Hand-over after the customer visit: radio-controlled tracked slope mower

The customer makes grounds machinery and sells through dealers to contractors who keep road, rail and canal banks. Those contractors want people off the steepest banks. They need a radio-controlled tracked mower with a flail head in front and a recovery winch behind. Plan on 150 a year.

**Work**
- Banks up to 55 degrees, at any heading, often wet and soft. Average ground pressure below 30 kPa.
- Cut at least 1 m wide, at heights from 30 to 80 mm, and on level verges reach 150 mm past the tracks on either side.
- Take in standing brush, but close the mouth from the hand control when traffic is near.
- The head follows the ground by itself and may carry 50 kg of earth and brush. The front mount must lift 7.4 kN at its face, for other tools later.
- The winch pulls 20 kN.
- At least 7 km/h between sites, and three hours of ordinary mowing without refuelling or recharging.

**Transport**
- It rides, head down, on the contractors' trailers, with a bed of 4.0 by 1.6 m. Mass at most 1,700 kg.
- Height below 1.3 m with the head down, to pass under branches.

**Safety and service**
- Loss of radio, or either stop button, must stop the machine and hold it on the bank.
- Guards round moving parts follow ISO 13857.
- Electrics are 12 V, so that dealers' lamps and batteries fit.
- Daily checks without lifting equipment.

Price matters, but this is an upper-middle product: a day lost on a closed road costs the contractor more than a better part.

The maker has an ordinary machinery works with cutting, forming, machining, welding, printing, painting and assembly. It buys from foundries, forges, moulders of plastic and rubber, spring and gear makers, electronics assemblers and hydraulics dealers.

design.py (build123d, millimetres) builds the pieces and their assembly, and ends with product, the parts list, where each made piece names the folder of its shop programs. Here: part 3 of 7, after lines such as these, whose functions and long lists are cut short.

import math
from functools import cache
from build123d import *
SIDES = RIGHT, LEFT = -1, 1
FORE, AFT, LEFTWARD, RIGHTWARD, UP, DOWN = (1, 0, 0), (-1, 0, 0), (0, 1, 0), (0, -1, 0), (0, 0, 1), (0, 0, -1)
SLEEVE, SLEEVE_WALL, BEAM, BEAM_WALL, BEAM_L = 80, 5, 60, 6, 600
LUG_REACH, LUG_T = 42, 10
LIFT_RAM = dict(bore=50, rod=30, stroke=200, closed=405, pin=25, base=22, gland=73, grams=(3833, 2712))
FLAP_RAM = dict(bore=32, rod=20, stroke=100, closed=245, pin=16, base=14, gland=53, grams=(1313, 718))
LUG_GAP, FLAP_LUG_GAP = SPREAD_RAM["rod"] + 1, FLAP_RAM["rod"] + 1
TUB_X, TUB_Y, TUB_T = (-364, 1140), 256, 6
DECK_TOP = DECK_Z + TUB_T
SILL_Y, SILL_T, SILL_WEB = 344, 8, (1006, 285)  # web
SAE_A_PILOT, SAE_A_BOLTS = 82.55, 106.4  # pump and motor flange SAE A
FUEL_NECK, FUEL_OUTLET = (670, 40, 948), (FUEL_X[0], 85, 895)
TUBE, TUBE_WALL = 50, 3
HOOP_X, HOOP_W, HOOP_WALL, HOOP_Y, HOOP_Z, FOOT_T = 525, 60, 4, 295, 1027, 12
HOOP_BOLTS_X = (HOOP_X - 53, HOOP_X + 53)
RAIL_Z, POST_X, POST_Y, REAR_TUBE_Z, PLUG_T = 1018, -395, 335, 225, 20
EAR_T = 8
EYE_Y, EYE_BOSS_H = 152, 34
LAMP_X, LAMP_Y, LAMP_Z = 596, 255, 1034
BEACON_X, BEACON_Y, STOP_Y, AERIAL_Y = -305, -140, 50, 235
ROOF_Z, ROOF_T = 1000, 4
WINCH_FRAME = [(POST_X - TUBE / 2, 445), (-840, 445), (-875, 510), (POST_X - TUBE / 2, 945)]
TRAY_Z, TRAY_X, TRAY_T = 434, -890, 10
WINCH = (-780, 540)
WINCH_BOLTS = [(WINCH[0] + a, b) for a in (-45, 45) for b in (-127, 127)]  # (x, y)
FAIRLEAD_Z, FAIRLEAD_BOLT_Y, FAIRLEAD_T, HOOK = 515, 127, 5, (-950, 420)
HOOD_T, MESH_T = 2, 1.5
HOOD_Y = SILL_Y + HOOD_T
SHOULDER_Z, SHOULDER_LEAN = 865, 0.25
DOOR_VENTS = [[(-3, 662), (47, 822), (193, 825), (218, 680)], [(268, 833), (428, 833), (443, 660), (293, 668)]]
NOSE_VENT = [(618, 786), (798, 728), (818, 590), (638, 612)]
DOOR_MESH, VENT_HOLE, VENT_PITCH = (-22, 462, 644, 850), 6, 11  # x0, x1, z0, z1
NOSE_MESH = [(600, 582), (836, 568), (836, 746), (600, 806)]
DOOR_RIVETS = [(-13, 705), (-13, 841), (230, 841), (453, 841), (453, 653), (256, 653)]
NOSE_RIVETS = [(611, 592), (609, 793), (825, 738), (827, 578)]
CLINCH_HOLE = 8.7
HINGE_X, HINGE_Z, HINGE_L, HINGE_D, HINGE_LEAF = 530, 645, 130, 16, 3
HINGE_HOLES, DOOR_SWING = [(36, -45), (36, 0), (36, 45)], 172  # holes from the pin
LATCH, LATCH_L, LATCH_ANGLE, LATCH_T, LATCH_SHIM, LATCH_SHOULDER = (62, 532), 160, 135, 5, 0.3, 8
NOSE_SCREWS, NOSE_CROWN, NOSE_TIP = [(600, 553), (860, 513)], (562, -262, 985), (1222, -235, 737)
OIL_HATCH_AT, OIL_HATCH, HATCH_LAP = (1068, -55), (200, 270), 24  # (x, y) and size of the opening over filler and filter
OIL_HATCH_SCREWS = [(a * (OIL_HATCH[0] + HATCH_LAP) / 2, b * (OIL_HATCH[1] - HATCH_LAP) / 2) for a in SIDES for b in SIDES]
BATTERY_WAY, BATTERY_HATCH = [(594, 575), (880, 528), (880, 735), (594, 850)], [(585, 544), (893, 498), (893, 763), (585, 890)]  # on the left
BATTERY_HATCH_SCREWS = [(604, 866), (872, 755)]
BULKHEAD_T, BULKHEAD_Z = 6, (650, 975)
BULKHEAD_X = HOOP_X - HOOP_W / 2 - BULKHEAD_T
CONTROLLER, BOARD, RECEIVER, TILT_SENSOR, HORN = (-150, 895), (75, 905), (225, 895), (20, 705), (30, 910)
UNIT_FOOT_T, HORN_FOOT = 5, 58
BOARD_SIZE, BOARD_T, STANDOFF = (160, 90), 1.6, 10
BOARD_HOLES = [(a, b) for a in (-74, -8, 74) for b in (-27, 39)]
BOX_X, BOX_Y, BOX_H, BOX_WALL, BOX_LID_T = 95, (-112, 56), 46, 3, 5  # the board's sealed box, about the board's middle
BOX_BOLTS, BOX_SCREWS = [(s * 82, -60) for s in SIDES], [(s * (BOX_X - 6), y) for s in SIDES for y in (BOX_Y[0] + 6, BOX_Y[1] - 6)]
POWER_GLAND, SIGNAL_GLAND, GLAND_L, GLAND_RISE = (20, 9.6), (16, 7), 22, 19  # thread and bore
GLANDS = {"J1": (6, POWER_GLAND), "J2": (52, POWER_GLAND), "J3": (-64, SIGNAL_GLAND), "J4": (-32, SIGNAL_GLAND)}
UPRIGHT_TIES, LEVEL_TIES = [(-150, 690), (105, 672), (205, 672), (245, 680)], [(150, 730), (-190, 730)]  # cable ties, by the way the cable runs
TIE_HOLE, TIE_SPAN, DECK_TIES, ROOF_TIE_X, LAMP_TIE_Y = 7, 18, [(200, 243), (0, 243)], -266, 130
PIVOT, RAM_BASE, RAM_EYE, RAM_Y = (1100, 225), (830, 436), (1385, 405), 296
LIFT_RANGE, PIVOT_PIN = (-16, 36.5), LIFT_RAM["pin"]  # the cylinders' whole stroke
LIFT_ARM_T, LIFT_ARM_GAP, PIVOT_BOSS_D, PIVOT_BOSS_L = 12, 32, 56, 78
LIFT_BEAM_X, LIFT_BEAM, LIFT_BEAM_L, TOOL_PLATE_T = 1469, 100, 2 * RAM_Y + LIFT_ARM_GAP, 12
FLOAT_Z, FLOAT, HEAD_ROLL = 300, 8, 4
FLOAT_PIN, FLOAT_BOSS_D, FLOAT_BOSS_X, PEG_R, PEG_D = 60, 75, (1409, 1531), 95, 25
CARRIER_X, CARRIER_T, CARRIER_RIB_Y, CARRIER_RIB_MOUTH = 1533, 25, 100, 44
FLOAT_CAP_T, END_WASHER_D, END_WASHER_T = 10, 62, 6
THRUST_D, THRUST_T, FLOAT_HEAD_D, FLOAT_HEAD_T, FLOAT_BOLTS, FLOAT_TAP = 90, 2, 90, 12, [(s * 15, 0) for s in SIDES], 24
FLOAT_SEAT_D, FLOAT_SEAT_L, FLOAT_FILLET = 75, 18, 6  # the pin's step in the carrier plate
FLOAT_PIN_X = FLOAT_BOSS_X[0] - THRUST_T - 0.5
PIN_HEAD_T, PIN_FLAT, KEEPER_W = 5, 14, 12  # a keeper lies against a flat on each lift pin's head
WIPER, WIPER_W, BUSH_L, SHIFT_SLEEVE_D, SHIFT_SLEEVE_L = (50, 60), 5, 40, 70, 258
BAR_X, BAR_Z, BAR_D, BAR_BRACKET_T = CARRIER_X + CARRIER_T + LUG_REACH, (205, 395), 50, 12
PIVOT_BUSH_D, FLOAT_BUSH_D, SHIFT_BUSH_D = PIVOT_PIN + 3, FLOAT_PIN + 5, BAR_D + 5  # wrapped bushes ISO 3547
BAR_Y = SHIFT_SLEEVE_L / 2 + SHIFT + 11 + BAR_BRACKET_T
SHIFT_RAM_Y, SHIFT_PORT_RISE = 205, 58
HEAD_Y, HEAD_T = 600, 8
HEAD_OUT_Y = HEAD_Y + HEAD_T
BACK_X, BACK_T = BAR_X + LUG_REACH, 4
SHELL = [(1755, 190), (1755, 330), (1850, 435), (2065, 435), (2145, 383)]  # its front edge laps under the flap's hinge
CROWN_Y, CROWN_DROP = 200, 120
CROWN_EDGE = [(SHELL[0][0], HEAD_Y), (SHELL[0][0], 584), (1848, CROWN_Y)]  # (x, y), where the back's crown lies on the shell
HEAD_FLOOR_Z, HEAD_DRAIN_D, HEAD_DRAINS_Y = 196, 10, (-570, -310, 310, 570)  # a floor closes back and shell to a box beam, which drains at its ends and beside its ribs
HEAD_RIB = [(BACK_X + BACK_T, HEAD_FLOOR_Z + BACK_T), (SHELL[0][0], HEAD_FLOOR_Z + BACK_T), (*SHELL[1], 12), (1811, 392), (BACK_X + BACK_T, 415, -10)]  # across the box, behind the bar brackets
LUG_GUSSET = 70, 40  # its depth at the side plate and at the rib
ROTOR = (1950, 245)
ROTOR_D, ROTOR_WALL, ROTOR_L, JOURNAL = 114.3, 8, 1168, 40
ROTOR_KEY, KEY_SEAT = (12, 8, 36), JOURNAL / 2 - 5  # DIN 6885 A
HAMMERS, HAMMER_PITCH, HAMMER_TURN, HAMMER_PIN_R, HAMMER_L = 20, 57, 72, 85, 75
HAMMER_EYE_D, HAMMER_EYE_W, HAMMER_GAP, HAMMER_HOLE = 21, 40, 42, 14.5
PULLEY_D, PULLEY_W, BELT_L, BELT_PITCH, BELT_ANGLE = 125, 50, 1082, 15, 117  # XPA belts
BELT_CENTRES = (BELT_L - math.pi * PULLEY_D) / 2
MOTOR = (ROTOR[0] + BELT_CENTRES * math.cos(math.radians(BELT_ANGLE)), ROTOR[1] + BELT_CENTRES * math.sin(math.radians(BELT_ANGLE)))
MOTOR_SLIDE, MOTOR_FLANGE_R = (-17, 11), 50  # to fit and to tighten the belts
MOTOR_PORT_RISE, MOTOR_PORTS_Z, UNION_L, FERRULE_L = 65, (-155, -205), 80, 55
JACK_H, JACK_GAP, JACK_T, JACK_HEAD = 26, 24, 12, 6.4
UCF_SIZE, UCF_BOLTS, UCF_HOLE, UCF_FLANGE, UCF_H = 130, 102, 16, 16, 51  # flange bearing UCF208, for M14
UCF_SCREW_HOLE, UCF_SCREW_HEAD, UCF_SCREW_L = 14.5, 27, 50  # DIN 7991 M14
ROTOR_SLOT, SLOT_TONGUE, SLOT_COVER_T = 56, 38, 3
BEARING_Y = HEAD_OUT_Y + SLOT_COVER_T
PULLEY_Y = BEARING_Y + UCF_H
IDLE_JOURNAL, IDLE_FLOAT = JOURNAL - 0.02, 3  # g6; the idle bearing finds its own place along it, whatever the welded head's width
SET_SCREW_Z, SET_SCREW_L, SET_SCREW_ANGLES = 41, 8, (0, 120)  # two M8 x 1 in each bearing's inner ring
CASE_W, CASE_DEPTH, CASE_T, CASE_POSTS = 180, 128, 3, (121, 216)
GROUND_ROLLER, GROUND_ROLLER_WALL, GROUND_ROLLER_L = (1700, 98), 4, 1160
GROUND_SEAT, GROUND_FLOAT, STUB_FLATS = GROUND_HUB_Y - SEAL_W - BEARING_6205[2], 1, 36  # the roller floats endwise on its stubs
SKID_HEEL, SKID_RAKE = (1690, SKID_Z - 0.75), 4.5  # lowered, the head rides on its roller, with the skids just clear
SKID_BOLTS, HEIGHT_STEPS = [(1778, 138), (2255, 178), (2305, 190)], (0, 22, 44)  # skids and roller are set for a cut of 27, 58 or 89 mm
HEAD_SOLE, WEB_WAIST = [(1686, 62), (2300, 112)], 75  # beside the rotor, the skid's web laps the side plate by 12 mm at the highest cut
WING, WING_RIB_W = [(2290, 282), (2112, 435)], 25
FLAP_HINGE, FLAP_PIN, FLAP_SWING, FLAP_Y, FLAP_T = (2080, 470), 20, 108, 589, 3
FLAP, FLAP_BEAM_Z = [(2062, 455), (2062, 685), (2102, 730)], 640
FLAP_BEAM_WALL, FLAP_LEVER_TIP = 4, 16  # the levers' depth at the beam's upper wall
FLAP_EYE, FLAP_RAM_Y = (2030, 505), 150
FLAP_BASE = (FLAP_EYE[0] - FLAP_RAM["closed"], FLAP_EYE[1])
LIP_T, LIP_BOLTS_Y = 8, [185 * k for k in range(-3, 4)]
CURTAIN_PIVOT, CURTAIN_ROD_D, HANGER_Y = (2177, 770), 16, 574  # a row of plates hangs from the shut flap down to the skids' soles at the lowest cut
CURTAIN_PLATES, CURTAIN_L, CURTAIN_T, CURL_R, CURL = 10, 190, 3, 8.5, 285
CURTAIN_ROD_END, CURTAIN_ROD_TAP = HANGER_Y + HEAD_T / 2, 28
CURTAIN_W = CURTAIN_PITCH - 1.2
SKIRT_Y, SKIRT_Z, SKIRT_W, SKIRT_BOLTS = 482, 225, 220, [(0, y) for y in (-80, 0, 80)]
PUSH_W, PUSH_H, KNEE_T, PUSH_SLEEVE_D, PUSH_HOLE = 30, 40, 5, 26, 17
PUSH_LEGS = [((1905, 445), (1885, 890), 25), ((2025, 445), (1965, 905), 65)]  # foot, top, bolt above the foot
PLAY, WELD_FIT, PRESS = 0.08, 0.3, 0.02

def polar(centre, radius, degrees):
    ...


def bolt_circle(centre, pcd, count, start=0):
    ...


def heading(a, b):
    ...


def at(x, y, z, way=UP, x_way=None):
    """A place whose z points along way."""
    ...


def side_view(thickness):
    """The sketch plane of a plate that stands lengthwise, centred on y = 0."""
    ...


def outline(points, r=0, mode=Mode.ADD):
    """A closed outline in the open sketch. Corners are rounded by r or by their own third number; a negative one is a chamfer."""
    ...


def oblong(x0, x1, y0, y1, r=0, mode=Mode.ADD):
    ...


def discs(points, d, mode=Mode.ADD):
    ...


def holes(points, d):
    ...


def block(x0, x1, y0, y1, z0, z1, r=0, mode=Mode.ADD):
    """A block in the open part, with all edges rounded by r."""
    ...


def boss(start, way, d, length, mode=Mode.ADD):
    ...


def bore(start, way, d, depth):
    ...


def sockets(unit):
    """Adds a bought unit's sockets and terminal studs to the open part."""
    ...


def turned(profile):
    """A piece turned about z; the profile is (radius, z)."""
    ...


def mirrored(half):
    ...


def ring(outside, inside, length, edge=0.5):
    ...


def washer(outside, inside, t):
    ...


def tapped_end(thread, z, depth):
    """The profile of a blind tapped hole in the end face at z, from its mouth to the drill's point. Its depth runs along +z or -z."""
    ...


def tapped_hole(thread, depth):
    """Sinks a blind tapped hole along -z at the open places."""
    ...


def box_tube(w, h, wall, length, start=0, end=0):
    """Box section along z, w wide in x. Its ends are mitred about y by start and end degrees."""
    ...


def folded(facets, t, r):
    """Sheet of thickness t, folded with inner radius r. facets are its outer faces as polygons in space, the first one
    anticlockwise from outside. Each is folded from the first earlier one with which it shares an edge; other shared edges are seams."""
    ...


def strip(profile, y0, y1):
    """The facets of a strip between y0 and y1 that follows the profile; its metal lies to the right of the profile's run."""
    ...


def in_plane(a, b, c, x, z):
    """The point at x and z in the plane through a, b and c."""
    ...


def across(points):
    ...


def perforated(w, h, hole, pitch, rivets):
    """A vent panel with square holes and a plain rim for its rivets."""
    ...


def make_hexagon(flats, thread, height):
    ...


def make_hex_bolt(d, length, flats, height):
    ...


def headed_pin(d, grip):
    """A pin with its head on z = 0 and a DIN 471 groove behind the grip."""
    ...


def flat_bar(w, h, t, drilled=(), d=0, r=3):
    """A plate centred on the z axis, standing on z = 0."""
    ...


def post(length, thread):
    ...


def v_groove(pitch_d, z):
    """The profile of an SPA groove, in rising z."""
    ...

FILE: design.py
def make_isolator_key():
    with BuildPart() as key:
        boss((0, 0, 0), UP, 12, 24)
        block(-7, 7, -70, 10, 21, 33, 3)
    return key.part


# ---------------------------------------------------------------- Guard cage and winch


def make_hoop_leg():
    return box_tube(TUBE, HOOP_W, HOOP_WALL, HOOP_Z - DECK_TOP - FOOT_T, 0, 45)


def make_hoop_bar():
    return box_tube(TUBE, HOOP_W, HOOP_WALL, 2 * HOOP_Y, -45, 45)


def make_hoop_foot():
    return flat_bar(140, 70, FOOT_T, [(x - HOOP_X, 0) for x in HOOP_BOLTS_X] + [(0, 0)], 14, 8)


def make_roof_rail():
    return box_tube(TUBE, TUBE, TUBE_WALL, HOOP_X - HOOP_W / 2 - POST_X - TUBE / 2)


def make_roof():
    with BuildPart() as roof:
        with BuildSketch():
            oblong(-10, HOOP_X - HOOP_W / 2 - 25, -HOOP_Y + TUBE / 2, HOOP_Y - TUBE / 2, 4)
            with Locations((230, 0)), GridLocations(42, 230, 9, 2):
                SlotOverall(170, 16, rotation=90, mode=Mode.SUBTRACT)
        extrude(amount=TUBE_WALL)
    return roof.part


def make_beacon_plate():
    with BuildPart() as plate:
        with BuildSketch():
            oblong(POST_X + TUBE / 2, BEACON_X + 55, -HOOP_Y + TUBE / 2, HOOP_Y - TUBE / 2, 4)
            holes([(BEACON_X, BEACON_Y), (BEACON_X, AERIAL_Y)], 12.5)
            holes([(BEACON_X, STOP_Y)], 22.3)
            holes(pair((ROOF_TIE_X, 0), 0, TIE_SPAN), TIE_HOLE)
        extrude(amount=ROOF_T)
    return plate.part


def pair(centre, across, up):
    return [(centre[0] + s * across / 2, centre[1] + s * up / 2) for s in SIDES]


CONTROLLER_SCREWS, RECEIVER_SCREWS, TILT_SCREWS = pair(CONTROLLER, 224, 0), pair(RECEIVER, 0, 134), pair(TILT_SENSOR, 0, 70)
UNIT_SCREWS = CONTROLLER_SCREWS + RECEIVER_SCREWS + TILT_SCREWS


def make_bulkhead():
    with BuildPart() as bulkhead:
        with BuildSketch(Plane.YZ):
            oblong(-HOOP_Y - 8, HOOP_Y + 8, *BULKHEAD_Z, 10)
            holes(UNIT_SCREWS + [(HORN[0] + HORN_FOOT, HORN[1])], 6)
            holes([hole for tie in UPRIGHT_TIES for hole in pair(tie, TIE_SPAN, 0)], TIE_HOLE)
            holes([hole for tie in LEVEL_TIES for hole in pair(tie, 0, TIE_SPAN)] + pair((0, BULKHEAD_Z[1] - 10), 2 * LAMP_TIE_Y, 0), TIE_HOLE)
            holes([(BOARD[0] + a, BOARD[1] + b) for a, b in BOX_BOLTS], 7)
        extrude(amount=BULKHEAD_T)
    return bulkhead.part


def make_eye_boss():
    return turned([(10, 0), (21, 0), (21, EYE_BOSS_H, -1), (10, EYE_BOSS_H)])


def make_lifting_eye():
    """DIN 580 M20."""
    with BuildPart() as eye:
        with BuildSketch(Plane.XZ):
            outline([(0, -30), (10, -30, -1.5), (10, 0), (20, 0), (20, 6), (5, 14), (0, 14)])
        revolve(axis=Axis.Z)
        with Locations(Location((0, 0, 36.5), (90, 0, 0))):
            Torus(28, 8)
    return eye.part


def make_lamp_tab():
    reach = LAMP_X - HOOP_X - HOOP_W / 2
    with BuildPart() as tab:
        with BuildSketch():
            outline([(-reach, -22), (18, -18, 14), (18, 18, 14), (-reach, 22)])
            holes([(0, 0)], 9)
        extrude(amount=ROOF_T)
    return tab.part


def make_work_lamp():
    with BuildPart() as lamp:
        block(-22, 34, -42, 42, -46, 0, 6)
        block(32, 34, -35, 35, -39, -7, mode=Mode.SUBTRACT)
        bore((0, 0, 0), DOWN, 8, 14)
    return lamp.part


def make_beacon():
    return turned([(0, -20), (6, -20), (6, 0), (50, 0), (50, 16), (46, 18), (42, 66, 12), (0, 66)])


def make_aerial():
    return turned([(0, -20), (6, -20), (6, 0), (22, 0), (20, 40, 10), (0, 40)])


def make_stop_button():
    with BuildPart() as button:
        with BuildSketch(Plane.XZ):
            outline([(0, -46), (10.5, -46), (10.5, -14), (11, -14), (11, 0), (14.8, 0), (14.8, 11), (9, 11), (9, 20), (20, 20), (20, 39, 9), (0, 39)])
        revolve(axis=Axis.Z)
    return button.part


POST_Z = REAR_TUBE_Z + TUBE / 2 + 2, RAIL_Z - TUBE / 2 - 2


def make_rear_post():
    return box_tube(TUBE, TUBE, TUBE_WALL, POST_Z[1] - POST_Z[0])


def make_post_ear():
    with BuildPart() as ear:
        with BuildSketch(side_view(EAR_T)):
            outline([(-38, 32), (-38, -35), (-17, -110, 5), (17, -110, 5), (38, -35), (38, 32)], 18)
            holes([(0, 0)], 17.5)
        extrude(amount=EAR_T)
    return ear.part


def winch_tube(k):
    """The k-th length of the winch frame's side, mitred to its neighbours or cut to the post's face."""
    runs = [heading(a, b) for a, b in zip(WINCH_FRAME, WINCH_FRAME[1:])]
    cuts = [runs[0], (runs[0] + runs[1]) / 2, (runs[1] + runs[2]) / 2, 0]
    return box_tube(TUBE, TUBE, TUBE_WALL, math.dist(*WINCH_FRAME[k:k + 2]), cuts[k] - runs[k], cuts[k + 1] - runs[k])


def make_winch_rail():
    return winch_tube(0)


def make_winch_knuckle():
    return winch_tube(1)


def make_winch_stay():
    return winch_tube(2)


def make_winch_tray():
    y, under = POST_Y - TUBE / 2, TRAY_Z - TRAY_T
    with BuildPart() as tray:
        add(folded(strip([(-680, under + 60), (-680, under), (TRAY_X, under), (TRAY_X, 565)], -y, y), TRAY_T, 20))
        with BuildSketch(Plane.XY.offset(under)):
            discs(WINCH_BOLTS, 11)
        extrude(amount=TRAY_T, mode=Mode.SUBTRACT)
        with BuildSketch(Plane.YZ.offset(TRAY_X)):
            oblong(-95, 95, FAIRLEAD_Z - 20, FAIRLEAD_Z + 20, 12)
            discs([(s * FAIRLEAD_BOLT_Y, FAIRLEAD_Z) for s in SIDES], 11)
        extrude(amount=TRAY_T, mode=Mode.SUBTRACT)
    return tray.part


def make_winch():
    """Frame, orbital motor with its brake valve on the right, and planetary gearbox on the left; the drum's axis is y."""
    foot = TRAY_Z - WINCH[1]
    with BuildPart() as winch:
        for s in SIDES:
            with BuildSketch(Plane.XZ.offset(-s * 105)):
                outline([(-66, foot), (66, foot), (88, 0, 40), (70, 92, 30), (-70, 92, 30), (-88, 0, 40)])
            extrude(amount=-s * 44)
        boss((0, 149, 0), (0, 1, 0), 150, 100)
        boss((0, 249, 0), (0, 1, 0), 90, 18)
        boss((0, 205, 70), UP, 26, 55)  # free-spool lever
        boss((0, -149, 0), (0, -1, 0), 92, 135)
        block(-35, 45, -255, -175, 40, 110, 4)
        boss((58, -105, 72), (0, 1, 0), 16, 210)
        with BuildSketch(side_view(210)):  # rope guard
            outline([(-98, 32), (-92, 32), (-84, 92), (-40, 92), (-40, 98), (-89, 98)])
        extrude(amount=210)
        block(-80, -45, -125, 125, 84, 94)
        for x, y in WINCH_BOLTS:
            bore((x - WINCH[0], y, foot), UP, 10, 24)
        for s in SIDES:
            bore((0, s * 105, 0), (0, s, 0), 50.1, 31)
    return winch.part


def make_winch_drum():
    turns = [point for z in range(-96, 96, 12) for point in ((58, z), (63, z + 6))]
    return turned([(0, -135), (25, -135), (25, -104.9), (76, -104.9), (76, -96), *turns, (58, 96), (76, 96), (76, 104.9), (25, 104.9), (25, 135), (0, 135)])


def make_fairlead():
    """Four rollers in a frame; z runs rearward from its back."""
    with BuildPart() as fairlead:
        block(-46, 46, -148, 148, 0, FAIRLEAD_T)
        block(-20, 20, -95, 95, 0, FAIRLEAD_T, mode=Mode.SUBTRACT)
        for s in SIDES:
            block(s * 41, s * 46, -112, 112, 0, 56)
            boss((s * 25, -104, 19), (0, 1, 0), 34, 208)
            boss((-42, s * 96, 42), FORE, 28, 84)
            bore((0, s * FAIRLEAD_BOLT_Y, 0), UP, 11, FAIRLEAD_T)
    return fairlead.part


def make_hook():
    with BuildPart() as hook:
        with BuildSketch(side_view(22)):
            with Locations((0, -22)):
                Circle(22)
            with Locations((0, -98)):
                Circle(38)
            outline([(-10, -36), (14, -36), (36, -86), (6, -76)])
            holes([(0, -22)], 22)
            holes([(-2, -94)], 36)
            outline([(-2, -76), (-18, -100), (-44, -72), (-14, -52)], mode=Mode.SUBTRACT)
        extrude(amount=22)
    return hook.part


# ---------------------------------------------------------------- Hood


def mesh_panel(mesh, rivets):
    """A vent panel's sizes and rivet holes, from its lower rear corner."""
    return mesh[1] - mesh[0], mesh[3] - mesh[2], VENT_HOLE, VENT_PITCH, [(x - mesh[0], z - mesh[2]) for x, z in rivets]


DOOR_PANEL = mesh_panel(DOOR_MESH, DOOR_RIVETS)
DOOR_HINGE_HOLES, NOSE_HINGE_HOLES = ([(HINGE_X + way * a, HINGE_Z + b) for a, b in HINGE_HOLES] for way in (-1, 1))


def make_door_vent():
    return perforated(*DOOR_PANEL)


def make_nose_vent():
    """Perforated where it lies behind the opening."""
    (x, z), sides = NOSE_MESH[0], list(zip(NOSE_VENT, NOSE_VENT[1:] + NOSE_VENT[:1]))
    grid = [(x + (i + j % 2 / 2) * VENT_PITCH, z + j * round(VENT_PITCH * 0.87, 1)) for i in range(22) for j in range(22)]
    behind = [p for p in grid if all((Vector(b) - Vector(a)).cross(Vector(p) - Vector(a)).Z < 0 for a, b in sides)]
    with BuildPart() as panel:
        with BuildSketch():
            outline(NOSE_MESH, 5)
            holes(NOSE_RIVETS, 4.2)
            with Locations(*behind):
                Rectangle(VENT_HOLE, VENT_HOLE, mode=Mode.SUBTRACT)
        extrude(amount=MESH_T)
    return panel.part


def on_nose(x, y):
    """A place on the nose's top, z outward."""
    fall = heading(NOSE_CROWN[::2], NOSE_TIP[::2])
    return Location((x, y, NOSE_CROWN[2] + (x - NOSE_CROWN[0]) * math.tan(math.radians(fall))), (0, -fall, 0))


def make_oil_hatch():
    return flat_bar(*(size + 2 * HATCH_LAP for size in OIL_HATCH), HOOD_T, OIL_HATCH_SCREWS, 7, 24)


def make_battery_hatch():
    with BuildPart() as hatch:
        with BuildSketch(side_view(HOOD_T)):
            outline(BATTERY_HATCH, 8)
            outline(NOSE_VENT, 20, Mode.SUBTRACT)
            holes(NOSE_RIVETS, 4.2)
            holes(NOSE_SCREWS + BATTERY_HATCH_SCREWS, 7)
        extrude(amount=HOOD_T)
    return hatch.part


@cache
def make_right_door():
    flank = lambda x, z: (x, -HOOD_Y + max(z - SHOULDER_Z, 0) * SHOULDER_LEAN, z)
    side = [flank(*p) for p in [(-88, 478), (50, 553), (162, 607), (252, 613), (HINGE_X - 4, 566), (HINGE_X - 4, 715), (510, SHOULDER_Z), (-48, SHOULDER_Z), (-110, 640)]]
    shoulder = [flank(*p) for p in [(-48, SHOULDER_Z), (510, SHOULDER_Z), (510, 905), (468, 917), (440, 955), (-20, 955)]]
    top = [flank(-20, 955), flank(440, 955), (428, -285, 986), (-26, -285, 986)]
    tail = [flank(-110, 640), flank(-48, SHOULDER_Z), (-64, -HOOD_Y + 26, 858)]
    ear = [flank(-48, SHOULDER_Z), flank(-20, 955), (-62, -280, 958)]
    with BuildPart() as door:
        add(folded([side, shoulder, top, tail + [in_plane(*tail, -121, 651)], ear + [in_plane(*ear, -66, 876)]], HOOD_T, 3))
        with BuildSketch(Plane.XZ.offset(SILL_Y)):
            for vent in DOOR_VENTS:
                outline(vent, 20)
            oblong(148, 302, 626, 642, 7)  # finger slot
            discs(DOOR_RIVETS, 4.2)
            discs(DOOR_HINGE_HOLES, CLINCH_HOLE)
        extrude(amount=HOOD_T, mode=Mode.SUBTRACT)
    return door.part


def make_left_door():
    with BuildPart() as door:
        add(make_right_door())
        mirror(about=Plane.XZ, mode=Mode.REPLACE)
    return door.part


def make_nose():
    crown, tip, shoulder = NOSE_CROWN, NOSE_TIP, (NOSE_CROWN[0], -HOOD_Y, 905)
    normal = (Vector(tip) - Vector(crown)).cross(Vector(shoulder) - Vector(crown))
    cheek_top, cheek_low = (965, -HOOD_Y, shoulder[2] - normal.X * (965 - shoulder[0]) / normal.Z), (930, -HOOD_Y, 678)
    beak = in_plane(crown, tip, shoulder, tip[0], 715)
    beak_low = in_plane(cheek_top, cheek_low, beak, tip[0], 682)
    top = [crown, tip, *across([tip, crown])]
    bevel = [crown, tip, beak, cheek_top, shoulder]
    side = [shoulder, cheek_top, cheek_low, *((x, -HOOD_Y, z) for x, z in [(898, 640), (898, 497), (HINGE_X + 4, 552), (HINGE_X + 4, 715), (518, SHOULDER_Z), (518, 895)])]
    cheek = [cheek_top, beak, beak_low, cheek_low]
    front = [tip, beak, beak_low, *across([beak_low, beak, tip])]
    chin = [beak_low, (1156, -225, 590), *across([(1156, -225, 590), beak_low])]
    with BuildPart() as nose:
        add(folded([top, bevel, across(bevel), side, across(side), cheek, across(cheek), front, chin], HOOD_T, 3))
        with BuildSketch(side_view(800)):
            discs(NOSE_HINGE_HOLES, CLINCH_HOLE)
            discs(NOSE_SCREWS, 6.6)
        extrude(amount=800, mode=Mode.SUBTRACT)
        with BuildSketch(Plane.XZ):
            outline(NOSE_VENT, 20)
            discs(NOSE_RIVETS, 4.2)
        extrude(amount=HOOD_Y, mode=Mode.SUBTRACT)
        with BuildSketch(Plane.XZ):
            outline(BATTERY_WAY, 6)
            discs(BATTERY_HATCH_SCREWS, CLINCH_HOLE)
        extrude(amount=-HOOD_Y, mode=Mode.SUBTRACT)
        with BuildSketch(Plane(on_nose(*OIL_HATCH_AT))):
            RectangleRounded(*OIL_HATCH, 20)
            discs(OIL_HATCH_SCREWS, CLINCH_HOLE)
        extrude(amount=2 * HOOD_T, both=True, mode=Mode.SUBTRACT)
        with Locations(on_nose(*FUEL_NECK[:2])):
            Cylinder(46, 10, mode=Mode.SUBTRACT)  # for the fuel filler
    return nose.part


def hinge_leaf(way, knuckles):
    """The pin is the z axis; the leaf lies toward way * x, with its back on y = HINGE_D / 2."""
    with BuildPart() as leaf:
        block(way * 9, way * 52, HINGE_D / 2 - HINGE_LEAF, HINGE_D / 2, -HINGE_L / 2, HINGE_L / 2)
        for z0, z1 in knuckles:
            boss((0, 0, z0), UP, HINGE_D - 1, z1 - z0)
            block(way * 2, way * 10, HINGE_D / 2 - HINGE_LEAF - 1, HINGE_D / 2, z0, z1)
        boss((0, 0, -HINGE_L / 2), UP, 8 if way > 0 else 8.2, HINGE_L, Mode.ADD if way > 0 else Mode.SUBTRACT)
        for x, z in HINGE_HOLES:
            bore((way * x, 0, z), (0, 1, 0), 6.6, HINGE_D)
    return leaf.part


def make_fixed_leaf():
    return hinge_leaf(1, [(-HINGE_L / 2, -30), (30, HINGE_L / 2)])


def make_door_leaf():
    return hinge_leaf(-1, [(-29.8, 29.8)])


def make_door_latch():
    with BuildPart() as latch:
        with BuildSketch():
            half = [(-14, 13), (LATCH_L - 16, 8), (LATCH_L - 16, 26), (LATCH_L, 26)]
            outline(half + [(x, -y) for x, y in half[::-1]], 6)
            holes([(0, 0)], 10.4)
        extrude(amount=LATCH_T)
    return latch.part


def make_latch_screw():
    """A shoulder screw that seats on the sill."""
    grip = LATCH_SHOULDER
    return turned([(0, -8), (4, -8, -0.6), (4, 0), (5, 0), (5, grip), (9, grip), (9, grip + 4, -1), (0, grip + 4)])

# ---------------------------------------------------------------- Electrics


def sealed_unit(name, centre, w, h, depth, screws):
    """A sealed box with its foot and its sockets, drawn where it hangs on the bulkhead."""
    (y, z), (first, last) = centre, screws
    with BuildPart() as box:
        block(BULKHEAD_X - depth, BULKHEAD_X, y - w / 2, y + w / 2, z - h / 2, z + h / 2, 3)
        block(BULKHEAD_X - UNIT_FOOT_T, BULKHEAD_X, first[0] - 9, last[0] + 9, first[1] - 9, last[1] + 9)
        for screw in screws:
            bore((BULKHEAD_X, *screw), AFT, 6.6, UNIT_FOOT_T)
        sockets(name)
    return box.part


def make_controller():
    with BuildPart() as controller:
        add(sealed_unit("Controller", CONTROLLER, 200, 130, 40, CONTROLLER_SCREWS))
        with Locations((BULKHEAD_X - 42, *CONTROLLER)), GridLocations(0, 16, 1, 7):
            Box(8, 4, 100)
    return controller.part


def make_receiver():
    return sealed_unit("Receiver", RECEIVER, 90, 110, 46, RECEIVER_SCREWS)


def make_tilt_sensor():
    return sealed_unit("Tilt sensor", TILT_SENSOR, 46, 46, 36, TILT_SCREWS)


def make_horn():
    with BuildPart() as horn:
        boss((0, 0, 0), UP, 40, 14)
        boss((0, 0, 14), UP, 76, 16)
        block(0, HORN_FOOT + 10, -10, 10, 0, UNIT_FOOT_T)
        bore((HORN_FOOT, 0, 0), UP, 6.6, UNIT_FOOT_T)
    return horn.part


def make_relay_board():
    with BuildPart() as board:
        with BuildSketch():
            Rectangle(*BOARD_SIZE)
            holes(BOARD_HOLES, 3.2)
        extrude(amount=BOARD_T)
    return board.part


def make_board_box():
    """A die-cast box with blind bosses; the harnesses leave by glands in its lower wall."""
    with BuildPart() as box:
        with BuildSketch():
            oblong(-BOX_X, BOX_X, *BOX_Y, 6)
        extrude(amount=BOX_H)
        offset(amount=-BOX_WALL, openings=box.faces().sort_by(Axis.Z)[-1])
        for points, d, height, thread_d, mouth, depth in ((BOARD_HOLES, 6.5, STANDOFF, 3, STANDOFF, -7), (BOX_SCREWS, 10, BOX_H, 4, BOX_H, -14), (BOX_BOLTS, 13, 14, 6, 0, 12)):
            for point in points:
                boss((*point, 0), UP, d, height)
                bore((*point, mouth), (0, 0, depth), thread_d, abs(depth))
        for x, (thread_d, _) in GLANDS.values():
            boss((x, BOX_Y[0], GLAND_RISE), LEFTWARD, thread_d + 8, 8)
            bore((x, BOX_Y[0], GLAND_RISE), LEFTWARD, thread_d, 8)
    return box.part


def make_board_lid():
    with BuildPart() as lid:
        with BuildSketch():
            oblong(-BOX_X, BOX_X, *BOX_Y, 6)
            holes(BOX_SCREWS, 4.5)
        extrude(amount=BOX_LID_T)
    return lid.part


def make_gland(thread_d, cable):
    """Drawn closed on its cable."""
    with BuildPart() as gland:
        add(turned([(cable / 2 + 1, -8), (thread_d / 2, -8), (thread_d / 2, GLAND_L, 4), (cable / 2, GLAND_L), (cable / 2, 4), (cable / 2 + 1, 2)]))
        with Locations((0, 0, 0), (0, 0, 9)):
            add(make_hexagon(thread_d + 4, thread_d - 1, 5))
    return gland.part


# ---------------------------------------------------------------- Lift frame and tool carrier


def lift_arm(front):
    with BuildPart() as arm:
        with BuildSketch(side_view(LIFT_ARM_T)):
            outline([(PIVOT[0] - 44, PIVOT[1] - 48, 40), (1300, 215, 80), *front, (RAM_EYE[0] + 30, RAM_EYE[1] + 38, 28), (RAM_EYE[0] - 30, RAM_EYE[1] + 38, 30),
                     (1340, 352, 25), (PIVOT[0] - 44, PIVOT[1] + 34, 40)])
            holes([PIVOT], PIVOT_BOSS_D + WELD_FIT)
            holes([RAM_EYE], LIFT_RAM["pin"])
            holes([(1318, 288)], 70)
        extrude(amount=LIFT_ARM_T)
    return arm.part


def make_inner_lift_arm():
    x = LIFT_BEAM_X - LIFT_BEAM / 2
    return lift_arm([(x, FLOAT_Z - 48), (x, FLOAT_Z + 55)])


def make_outer_lift_arm():
    x = LIFT_BEAM_X + LIFT_BEAM / 2 + 6
    return lift_arm([(x, FLOAT_Z - 58, 12), (x, FLOAT_Z + 58, 12), (1440, FLOAT_Z + 58, 20)])


def make_pivot_boss(spare=0):
    r = PIVOT_BUSH_D / 2 - spare
    return turned([(r, 0, -0.6 - spare), (PIVOT_BOSS_D / 2, 0, -1), (PIVOT_BOSS_D / 2, PIVOT_BOSS_L, -1), (r, PIVOT_BOSS_L, -0.6 - spare)])


def make_lift_beam():
    with BuildPart() as beam:
        add(box_tube(LIFT_BEAM, LIFT_BEAM, BEAM_WALL, LIFT_BEAM_L))
        bore((-LIFT_BEAM / 2, 0, LIFT_BEAM_L / 2), FORE, FLOAT_BOSS_D + WELD_FIT, LIFT_BEAM)
    return beam.part


def make_tool_plate():
    with BuildPart() as plate:
        with BuildSketch(Plane.YZ):
            oblong(-150, 150, -128, 128, -60)
            holes([(0, 0)], FLOAT_BOSS_D + WELD_FIT)
            for middle in (90, 270):
                SlotArc(Edge.make_three_point_arc(*(polar((0, 0), PEG_R, middle + a) for a in (-FLOAT, 0, FLOAT))), PEG_D + 0.6, mode=Mode.SUBTRACT)
        extrude(amount=TOOL_PLATE_T)
    return plate.part


def make_float_boss(spare=0):
    """Its flange lies on the back of the beam, and bears the rear thrust washer."""
    r, length, flange = FLOAT_BUSH_D / 2 - spare, FLOAT_BOSS_X[1] - FLOAT_BOSS_X[0], LIFT_BEAM_X - LIFT_BEAM / 2 - FLOAT_BOSS_X[0]
    return turned([(r, 0, -0.6 - spare), (THRUST_D / 2, 0, -0.5), (THRUST_D / 2, flange), (FLOAT_BOSS_D / 2, flange), (FLOAT_BOSS_D / 2, length, -1), (r, length, -0.6 - spare)])


CHEEK_GRIP = SILL_Y - TUB_Y + TUB_T
ARM_GRIP = LIFT_ARM_GAP + 2 * LIFT_ARM_T


def make_lift_pin():
    """The flat on its head lies toward +x."""
    with BuildPart() as pin:
        add(headed_pin(PIVOT_PIN, CHEEK_GRIP))
        block(PIN_FLAT, PIVOT_PIN, -PIVOT_PIN, PIVOT_PIN, 0, PIN_HEAD_T, mode=Mode.SUBTRACT)
    return pin.part


def make_lift_rod_pin():
    return headed_pin(LIFT_RAM["pin"], ARM_GRIP)


def make_ram_spacer():
    return ring(38, LIFT_RAM["pin"] + 0.4, RAM_Y - TUB_Y - LIFT_RAM["rod"] / 2 - 1)


def make_carrier_plate():
    with BuildPart() as plate:
        with BuildSketch(Plane.YZ):
            outline([(-125, -135), (125, -135), (125, -60), (SHIFT_RAM_Y + 40, -36), (SHIFT_RAM_Y + 40, 32), (125, 32), (125, 135), (-125, 135)], 12)
            holes([(0, 0)], FLOAT_SEAT_D + WELD_FIT)
            holes(bolt_circle((0, 0), 2 * PEG_R, 2, 90), PEG_D + WELD_FIT)
        extrude(amount=CARRIER_T)
    return plate.part


FLOAT_PIN_L = CARRIER_X + CARRIER_T - FLOAT_PIN_X


def float_pin_blank():
    """Its head lies on the carrier plate's front, with a 12 mm fillet weld all round, laid on the preheated pin."""
    r, seat = (FLOAT_PIN - PLAY) / 2, FLOAT_SEAT_D / 2
    return turned([(0, -FLOAT_HEAD_T), (FLOAT_HEAD_D / 2, -FLOAT_HEAD_T, -0.5), (FLOAT_HEAD_D / 2, 0), (seat, 0), (seat, FLOAT_SEAT_L, -0.5),
                   (r, FLOAT_SEAT_L, FLOAT_FILLET), (r, FLOAT_PIN_L, -1), (0, FLOAT_PIN_L)])


def make_float_pin():
    with BuildPart() as pin:
        add(float_pin_blank())
        with Locations(*[(*bolt, FLOAT_PIN_L) for bolt in FLOAT_BOLTS]):
            tapped_hole(12, FLOAT_TAP)
    return pin.part


def make_thrust_washer():
    return washer(THRUST_D, FLOAT_PIN + 0.3, THRUST_T)


def make_float_cap():
    with BuildPart() as cap:
        with BuildSketch():
            Circle(THRUST_D / 2)
            holes(FLOAT_BOLTS, 13)
        extrude(amount=FLOAT_CAP_T)
    return cap.part


def make_float_peg():
    return turned([(0, 0), (PEG_D / 2, 0, -2), (PEG_D / 2, CARRIER_T + 15, -1), (0, CARRIER_T + 15)])


def make_carrier_rib():
    """Its two eyes are open in front, where the head's back slides past the sleeves."""
    with BuildPart() as rib:
        with BuildSketch(side_view(LUG_T)):
            outline([(-LUG_REACH, -133), (37, -148, 34), (37, 148, 34), (-LUG_REACH, 133)])
            with Locations(*[(0, z - FLOAT_Z) for z in BAR_Z]):
                Circle((SHIFT_SLEEVE_D + WELD_FIT) / 2, mode=Mode.SUBTRACT)
                oblong(0, LUG_REACH, -CARRIER_RIB_MOUTH / 2, CARRIER_RIB_MOUTH / 2, mode=Mode.SUBTRACT)
            oblong(-34, 27, -28, 46, 12, Mode.SUBTRACT)
        extrude(amount=LUG_T)
    return rib.part


def make_shift_sleeve(bore_d=SHIFT_BUSH_D):
    """A bush and a wiper sit in each end."""
    end, wiper = SHIFT_SLEEVE_L / 2, WIPER[1] / 2
    return turned(mirrored([(bore_d / 2, end - WIPER_W, (bore_d - SHIFT_BUSH_D) / 2 - 0.8), (wiper, end - WIPER_W), (wiper, end, -0.5), (SHIFT_SLEEVE_D / 2, end, -1)]))


def make_shift_bar(d=BAR_D - PLAY):
    return turned(mirrored([(d / 2, BAR_Y, -1.5), *tapped_end(12, BAR_Y, -28)]))


def make_end_washer():
    return washer(END_WASHER_D, 13, END_WASHER_T)


# ---------------------------------------------------------------- Flail head

BEARING_BOLTS = bolt_circle(ROTOR, UCF_BOLTS * math.sqrt(2), 4, BELT_ANGLE + 45)
MOTOR_HOLES = bolt_circle((0, 0), SAE_A_BOLTS, 2, 90)
LEG_BOLTS = [polar(foot, up, heading(foot, top)) for foot, top, up in PUSH_LEGS]


def over_sole(x, height=0):
    return x, SKID_HEEL[1] + (x - SKID_HEEL[0]) * math.tan(math.radians(SKID_RAKE)) + height / math.cos(math.radians(SKID_RAKE))


def web_room():
    """What the skid's web takes up beside the rotor at the lowest cut, with its play."""
    return [over_sole(1860, WEB_WAIST + 1), over_sole(2150, WEB_WAIST + 1), (2150, 0), (1860, 0)]


def head_side(shoulder, motor):
    """The rotor goes in from below, along the slot. The notch behind it holds the ground roller's stub by its flats, at any height."""
    with BuildPart() as plate:
        with BuildSketch(side_view(HEAD_T)):
            outline([(1636, 108), *HEAD_SOLE, (2388, 170), (2378, 268), *WING, (2112, 500), (2045, 545), *shoulder, (1715, 358), (1634, 358), (1634, 235), (1618, 165)], 12)
            with Locations(Location(polar(ROTOR, -150, BELT_ANGLE), BELT_ANGLE)):
                SlotCenterToCenter(300, ROTOR_SLOT, mode=Mode.SUBTRACT)
            holes(BEARING_BOLTS, UCF_SCREW_HOLE)
            holes([(x, z - step) for x, z in SKID_BOLTS for step in HEIGHT_STEPS], 13)
            holes(LEG_BOLTS, PUSH_HOLE)
            oblong(*(GROUND_ROLLER[0] + s * (STUB_FLATS + 1) / 2 for s in SIDES), 0, GROUND_ROLLER[1] + 26, 6, Mode.SUBTRACT)
            holes([FLAP_HINGE], FLAP_PIN)
            if motor:
                for (_, y), width in zip([(0, 0), *MOTOR_HOLES], (SAE_A_PILOT + 0.5, 10.5, 10.5)):
                    with Locations(Location(MOTOR, BELT_ANGLE) * Pos(sum(MOTOR_SLIDE) / 2, y)):
                        SlotCenterToCenter(MOTOR_SLIDE[1] - MOTOR_SLIDE[0], width, mode=Mode.SUBTRACT)
        extrude(amount=HEAD_T)
    return plate.part


def head_blank(side):
    return head_side([(1900, 545), (1872, 690), (1775, 690), (1698, 615)] if side == RIGHT else [(1885, 505), (1815, 445)], side == RIGHT)


def head_plate(side):
    """The bearing's screws are sunk flush inside, clear of the hammers."""
    with BuildPart() as plate:
        add(head_blank(side))
        with Locations(*[at(x, -side * HEAD_T / 2, z, (0, -side, 0)) for x, z in BEARING_BOLTS]):
            CounterSinkHole(UCF_SCREW_HOLE / 2, UCF_SCREW_HEAD / 2, HEAD_T, 90)
    return plate.part


def make_right_head_plate():
    return head_plate(RIGHT)


def make_left_head_plate():
    return head_plate(LEFT)


def make_slot_cover():
    """Lies under the rotor's bearing, and shuts the slot down to the skid's web."""
    rim, tongue = UCF_SIZE / 2 + 2, SLOT_TONGUE
    with BuildPart() as cover:
        with BuildSketch(side_view(SLOT_COVER_T)):
            with Locations(Location(ROTOR, BELT_ANGLE)):
                outline([(rim, -rim, 14), (rim, rim, 14), (-rim, rim, 14), (-rim, tongue), (-200, tongue), (-200, -tongue), (-rim, -tongue), (-rim, -rim, 14)], 5)
            outline(web_room(), mode=Mode.SUBTRACT)
            holes(BEARING_BOLTS, 15)
            holes([ROTOR], 53)
        extrude(amount=SLOT_COVER_T)
    return cover.part


def make_slot_filler():
    """Welded to the cover, it fills the slot flush down to the side plate's edge, so that the side stays shut when the skid is set down."""
    with BuildPart() as filler:
        with BuildSketch(side_view(HEAD_T)):
            with Locations(Location(ROTOR, BELT_ANGLE)):
                oblong(-220, -JOURNAL, 1 - ROTOR_SLOT / 2, ROTOR_SLOT / 2 - 1, 5)
            outline([*HEAD_SOLE, *((x, 0) for x, _ in HEAD_SOLE[::-1])], mode=Mode.SUBTRACT)
        extrude(amount=HEAD_T)
    return filler.part


def make_wing_rib():
    return flat_bar(round(math.dist(*WING)) - 15, WING_RIB_W, HEAD_T)


def make_head_shell():
    return folded(strip(SHELL, -HEAD_Y, HEAD_Y), BACK_T, 8)


def head_back_top(x):
    """The height of the back beam's crown, which falls toward the shell."""
    return 465 - 0.14 * (x - BACK_X)


def make_head_back():
    """Back and crown of a box beam that tapers toward the ends of the head. The crown's two seams are butt-welded, and its front edge is welded to the shell all along."""
    slope = [(x, y, head_back_top(x) - CROWN_DROP * (y - CROWN_Y) / (HEAD_Y - CROWN_Y)) for x, y in [(BACK_X, CROWN_Y), (BACK_X, HEAD_Y), *CROWN_EDGE]]
    top, end, *_, reach = slope
    foot = (BACK_X, HEAD_Y, 170)
    with BuildPart() as back:
        add(folded([[foot, *across([foot, end, top]), top, end], [top, reach, *across([reach, top])], slope, across(slope)], BACK_T, 8))
        with BuildSketch(Plane.YZ.offset(BACK_X)):
            discs([(s * SKIRT_Y + y, SKIRT_Z) for s in SIDES for _, y in SKIRT_BOLTS], CLINCH_HOLE)
        extrude(amount=BACK_T, mode=Mode.SUBTRACT)
    return back.part


def make_head_rib():
    with BuildPart() as rib:
        with BuildSketch(side_view(HEAD_T)):
            outline(HEAD_RIB, 3)
        extrude(amount=HEAD_T)
    return rib.part


def make_head_floor():
    back, front = BACK_X + BACK_T, SHELL[0][0]
    with BuildPart() as floor:
        with BuildSketch():
            oblong(back, front, -HEAD_Y, HEAD_Y)
            holes([((back + front) / 2, y) for y in HEAD_DRAINS_Y], HEAD_DRAIN_D)
        extrude(amount=BACK_T)
    return floor.part


def make_lug_gusset():
    """One stands behind each of the shift rod's lugs, and takes its moment to the side plate and the rib. The origin is the corner between back and side plate."""
    (deep, shallow), span = LUG_GUSSET, HEAD_Y - BAR_Y + (BAR_BRACKET_T - HEAD_T) / 2
    with BuildPart() as gusset:
        with BuildSketch(Plane.XY.offset(-HEAD_T / 2)):
            outline([(0, 0), (deep, 0), (deep, deep, 40), (shallow, span), (0, span, -6)])
        extrude(amount=HEAD_T)
    return gusset.part


def make_bar_bracket():
    with BuildPart() as bracket:
        with BuildSketch(side_view(BAR_BRACKET_T)):
            outline([(LUG_REACH, -55), (LUG_REACH, 10), (24, 38, 20), (-38, 38, 35), (-38, -38, 35), (10, -42)])
            holes([(0, 0)], BAR_D + 0.5)
        extrude(amount=BAR_BRACKET_T)
    return bracket.part


def make_motor_hood():
    return folded(strip([(1722, 410), (1706, 612), (1779, 682), (1864, 682)], 0, 120), BACK_T, 8)


def make_case_post():
    return post(CASE_DEPTH - CASE_T, 8)


def make_belt_case():
    """x runs from the rotor to the motor, z outward from the head's side."""
    y, first, last, corner = CASE_W / 2, -127, BELT_CENTRES + 98, 44
    rim = [(first, -y + corner), (first + corner, -y), (last - corner, -y), (last, -y + corner), (last, y - corner), (last - corner, y), (first + corner, y), (first, y - corner)]
    walls = [[(*a, CASE_DEPTH), (*b, CASE_DEPTH), (*b, 1), (*a, 1)] for a, b in zip(rim, rim[1:] + rim[:1])]
    with BuildPart() as case:
        add(folded([[(*p, CASE_DEPTH) for p in rim], *walls], CASE_T, 3))
        block(first, first + corner + 16, -SLOT_TONGUE - 2, y, 0, HEAD_T + 1, mode=Mode.SUBTRACT)  # the skid's web slides behind the lowest walls
        for x in CASE_POSTS:
            bore((x, 0, CASE_DEPTH), DOWN, 10, CASE_T)
    return case.part


def make_flap_base_lug():
    x, z = FLAP_BASE
    with BuildPart() as lug:
        with BuildSketch(side_view(HEAD_T)):
            outline([(x - 45, head_back_top(x - 45)), (x + 17, head_back_top(x + 17)), (x + 17, z + 19, 14), (x - 19, z + 19, 14)])
            holes([FLAP_BASE], FLAP_RAM["pin"])
        extrude(amount=HEAD_T)
    return lug.part


LIP_PLANE = Plane((FLAP[1][0], 0, FLAP[1][1]), x_dir=(FLAP[2][0] - FLAP[1][0], 0, FLAP[2][1] - FLAP[1][1]), z_dir=(FLAP[1][1] - FLAP[2][1], 0, FLAP[2][0] - FLAP[1][0]))
LIP_BOLTS = [(36, y) for y in LIP_BOLTS_Y]


def make_flap():
    with BuildPart() as flap:
        add(folded(strip(FLAP, -FLAP_Y, FLAP_Y), FLAP_T, 6))
        with BuildSketch(LIP_PLANE):
            discs(LIP_BOLTS, 9)
        extrude(amount=-FLAP_T, mode=Mode.SUBTRACT)
    return flap.part


def make_flap_beam():
    return box_tube(PUSH_H, PUSH_H, FLAP_BEAM_WALL, 2 * FLAP_Y)


def make_flap_cheek():
    with BuildPart() as cheek:
        with BuildSketch(side_view(HEAD_T)):
            outline([(2057, 447, 18), (2108, 447, 18), (2130, 680), (2106, 728), (2057, 684)], 5)
            holes([FLAP_HINGE], FLAP_PIN)
        extrude(amount=HEAD_T)
    return cheek.part


def make_flap_lever():
    """It reaches across the whole beam, so that the cylinder's moment goes into both its walls."""
    (x, z), top = FLAP_EYE, FLAP_BEAM_Z + PUSH_H / 2
    with BuildPart() as lever:
        with BuildSketch(side_view(HEAD_T)):
            outline([(FLAP[0][0], z - 30), (FLAP[0][0], top), (FLAP[0][0] - FLAP_LEVER_TIP, top, 8), (x - 19, z + 10, 16), (x - 19, z - 19, 16)])
            holes([FLAP_EYE], FLAP_RAM["pin"])
        extrude(amount=HEAD_T)
    return lever.part


def make_curtain_hanger():
    (x, z), root = CURTAIN_PIVOT, FLAP[0][0] + FLAP_T + PUSH_H
    with BuildPart() as hanger:
        with BuildSketch(side_view(HEAD_T)):
            outline([(root, FLAP_BEAM_Z - 16), (root + 24, FLAP_BEAM_Z - 16, 10), (x + 25, z + 10, 16), (x - 8, z + 26, 16), (root, FLAP_BEAM_Z + 26)])
            holes([CURTAIN_PIVOT], CURTAIN_ROD_D + 0.4)
        extrude(amount=HEAD_T)
    return hanger.part


def make_curtain_rod():
    with BuildPart() as rod:
        Cylinder(CURTAIN_ROD_D / 2, 2 * CURTAIN_ROD_END)
        with Locations(*[at(0, 0, s * CURTAIN_ROD_END, (0, 0, s)) for s in SIDES]):
            tapped_hole(10, CURTAIN_ROD_TAP)
    return rod.part


def make_curtain_plate():
    """Its top is curled round the rod, which lies along y."""
    with BuildPart() as plate:
        block(CURL_R, CURL_R + CURTAIN_T, -CURTAIN_W / 2, CURTAIN_W / 2, -CURTAIN_L, 0)
        revolve(plate.faces().sort_by(Axis.Z)[-1], Axis((0, 0, 0), RIGHTWARD), CURL)
    return plate.part


def make_flap_pin():
    return headed_pin(FLAP_PIN, HEAD_OUT_Y - FLAP_Y)


def make_flap_ram_pin():
    return headed_pin(FLAP_RAM["pin"], FLAP_LUG_GAP + 2 * HEAD_T)


def lip_strip(start, end, t):
    with BuildPart() as band:
        with BuildSketch():
            oblong(start, end, -FLAP_Y + 2, FLAP_Y - 2, 3)
            holes(LIP_BOLTS, 9)
        extrude(amount=t)
    return band.part


def make_flap_lip():
    return lip_strip(16, 160, LIP_T)


def make_skirt():
    with BuildPart() as skirt:
        with BuildSketch():
            oblong(-140, 20, -SKIRT_W / 2, SKIRT_W / 2, 8)
            holes(SKIRT_BOLTS, 8)
        extrude(amount=LIP_T)
    return skirt.part


def make_skirt_strip():
    return flat_bar(25, SKIRT_W - 10, FLAP_T, SKIRT_BOLTS, 7)


def make_lip_strip():
    return lip_strip(22, 50, FLAP_T)


def round_tube(wall, length):
    with BuildPart() as tube:
        Cylinder(ROTOR_D / 2, length)
        Cylinder(ROTOR_D / 2 - wall, length, mode=Mode.SUBTRACT)
    return tube.part


def make_rotor_tube():
    return round_tube(ROTOR_WALL, ROTOR_L)


STUB_SHOULDER = BEARING_Y + 2 - ROTOR_L / 2


def rotor_stub(d, shoulder, end, spare):
    """z runs outward from the tube's end. The collar runs close to the side plate, so that grass can't wrap. spare is left on the journal until the rotor has been welded."""
    plug, journal = ROTOR_D / 2 - ROTOR_WALL - 0.2, d / 2 + spare
    return turned([(0, -20), (plug, -20, -2), (plug, 0), (57, 0), (57, 12, -1), (25, 12), (25, shoulder), (journal, shoulder), (journal, end[0][1], -1.5 - spare), *end])


def make_idle_stub(spare=0):
    """Its shoulder stands clear of the bearing: only the drive stub's locates the rotor."""
    end = PULLEY_Y + 2 + IDLE_FLOAT - ROTOR_L / 2
    return rotor_stub(IDLE_JOURNAL, STUB_SHOULDER - IDLE_FLOAT, [(0, end)], spare)


def make_drive_stub(spare=0):
    end = PULLEY_Y + PULLEY_W - 1 - ROTOR_L / 2
    with BuildPart() as stub:
        add(rotor_stub(JOURNAL + PRESS, STUB_SHOULDER, tapped_end(12, end, -28), spare))
        with BuildSketch(Plane.YZ.offset(KEY_SEAT)), Locations((0, end + 1 - PULLEY_W / 2)):
            SlotOverall(ROTOR_KEY[2], ROTOR_KEY[0], rotation=90)
        extrude(amount=ROTOR_KEY[1], mode=Mode.SUBTRACT)
    return stub.part


def make_hammer_lug():
    with BuildPart() as lug:
        with BuildSketch(Plane.XY.offset(-HEAD_T / 2)):
            outline([(40, -32), (HAMMER_PIN_R + 20, -17, 15), (HAMMER_PIN_R + 20, 17, 15), (40, 32)])
            holes([(0, 0)], ROTOR_D + 0.2)
            holes([(HAMMER_PIN_R, 0)], HAMMER_HOLE)
        extrude(amount=HEAD_T)
    return lug.part


def hammer_forging():
    """The eye's axis is z, the blade lies along +x and its edge points to +y. The dies part on y = 0."""
    with BuildPart() as forging:
        with BuildSketch(Plane.XY.offset(-60)) as flank:
            Circle(18)
            outline([(0, -9), (HAMMER_L - 14, -6, 10), (HAMMER_L, 0), (HAMMER_L - 3, 24), (HAMMER_L - 5.5, 24), (HAMMER_L - 22, 6, 10), (0, 9)])
            fillet(flank.vertices().filter_by_position(Axis.X, 10, 20), 6)
        extrude(amount=120)
        plan = [(-25, HAMMER_EYE_W / 2), (16, HAMMER_EYE_W / 2 - 2), (26, HAMMER_EYE_W / 2 - 2), (40, 27), (52, 50), (HAMMER_L + 8, 50)]
        halves = [Face(Wire.make_polygon([(x, y, z - 0.1 * abs(y)) for x, z in plan] + [(x, y, 0.1 * abs(y) - z) for x, z in plan[::-1]])) for y in (-26, 0, 26)]
        loft(halves, ruled=True, mode=Mode.INTERSECT)
    return forging.part


def make_hammer():
    with BuildPart() as hammer:
        add(hammer_forging())
        Cylinder(HAMMER_EYE_D / 2, 2 * HAMMER_EYE_W, mode=Mode.SUBTRACT)
    return hammer.part


def make_hammer_bush():
    return ring(HAMMER_EYE_D - 0.5, HAMMER_HOLE, HAMMER_GAP)


def make_jack_block():
    """Its screw pushes the motor up its slots, with the head against the motor's flange."""
    return flat_bar(JACK_H, 36, JACK_T, [(0, 0)], 10)


def make_hammer_nut():
    with BuildPart() as nut:
        add(make_hexagon(21, 14, 12.8))
        add(turned([(7, 12.8), (9.85, 12.8), (8.4, 17), (7, 17)]))
    return nut.part


def make_rotor_bearing():
    with BuildPart() as housing:
        with BuildSketch():
            RectangleRounded(UCF_SIZE, UCF_SIZE, 14)
            with GridLocations(UCF_BOLTS, UCF_BOLTS, 2, 2):
                Circle(UCF_HOLE / 2, mode=Mode.SUBTRACT)
        extrude(amount=UCF_FLANGE)
        with Locations((0, 0, 26)):
            Cone(49.5, 46, 20)
        boss((0, 0, 27), (0, 1, 0), 7, 57)  # grease nipple
        bore((0, 0, 0), UP, 51.9, 36)
        bore((0, 0, 0), UP, 84, 10)
    return housing.part


SET_SCREWS = [Rot(0, 0, angle) * at(JOURNAL / 2, 0, SET_SCREW_Z, FORE) for angle in SET_SCREW_ANGLES]


def make_rotor_bearing_insert():
    with BuildPart() as insert:
        add(ring(51.8, JOURNAL, UCF_H - 2, 0.6))
        with Locations(*SET_SCREWS):
            Cylinder(4, 2 * SET_SCREW_L, mode=Mode.SUBTRACT)
    return insert.part


def make_set_screw():
    with BuildPart() as screw:
        add(turned([(0, -SET_SCREW_L), (4, -SET_SCREW_L, -0.6), (4, 0), (0, 0)]))
        with BuildSketch():
            RegularPolygon(2, 6, major_radius=False)
        extrude(amount=-3, mode=Mode.SUBTRACT)
    return screw.part


def pulley(shaft, key_w, key_rise):
    with BuildPart() as wheel:
        with BuildSketch(Plane.XZ):
            top = PULLEY_D / 2 + 2.8
            outline([(shaft / 2, 0, -0.5), (top, 0), *(p for k in (-1, 0, 1) for p in v_groove(PULLEY_D, PULLEY_W / 2 + k * BELT_PITCH)), (top, PULLEY_W), (shaft / 2, PULLEY_W, -0.5)])
        revolve(axis=Axis.Z)
        block(0, shaft / 2 + key_rise, -key_w / 2, key_w / 2, 0, PULLEY_W, mode=Mode.SUBTRACT)
    return wheel.part


def make_rotor_pulley():
    return pulley(JOURNAL, 12, 3.3)


def make_motor_pulley():
    return pulley(30, 8, 3.3)


MOTOR_BLOCK = Rot(0, 0, 90 - BELT_ANGLE)  # its x points up
MOTOR_PORTS = [MOTOR_BLOCK * Location((103, -18, z), MOTOR_PORT_RISE - 90) * at(16, 0, 0, FORE) for z in MOTOR_PORTS_Z]
DRAIN_PORT = MOTOR_BLOCK * at(45, 25, -245, DOWN)


def make_rotor_motor():
    """Piston motor with a bearing nose for the belt's pull and a relief valve block; z runs outward from its SAE A flange."""
    with BuildPart() as motor:
        with BuildSketch(Plane.XZ):
            outline([(0, -190), (44, -190, 8), (44, -50), (38, -40), (38, -16), (SAE_A_PILOT / 2, -16), (SAE_A_PILOT / 2, 8), (34, 12), (34, 54, -2), (18.05, 54), (18.05, -60), (0, -60)])
        revolve(axis=Axis.Z)
        with BuildSketch():
            Circle(MOTOR_FLANGE_R)
            SlotCenterToCenter(SAE_A_BOLTS, 28, rotation=90)
            holes(MOTOR_HOLES, 10)
            holes([(0, 0)], 40)
        extrude(amount=-18)
        with Locations(MOTOR_BLOCK * Pos(58, 0, -185)):
            Box(90, 96, 120)
        for port in MOTOR_PORTS:
            boss(port.position, -port.z_axis.direction, 42, 36)
            bore(port.position, -port.z_axis.direction, 27, 18)
        bore(DRAIN_PORT.position, UP, 14, 14)
    return motor.part


def make_union(thread_d, stud, flats, ferrule_d, ferrule_l, length):
    """A hose's crimped end, on its stud."""
    with BuildPart() as union:
        add(make_hex_bolt(thread_d, stud, flats, length - ferrule_l - 5))
        boss((0, 0, 0), UP, thread_d, length)
        add(turned([(0, length - ferrule_l), (ferrule_d / 2, length - ferrule_l, -2), (ferrule_d / 2, length), (0, length)]))
    return union.part
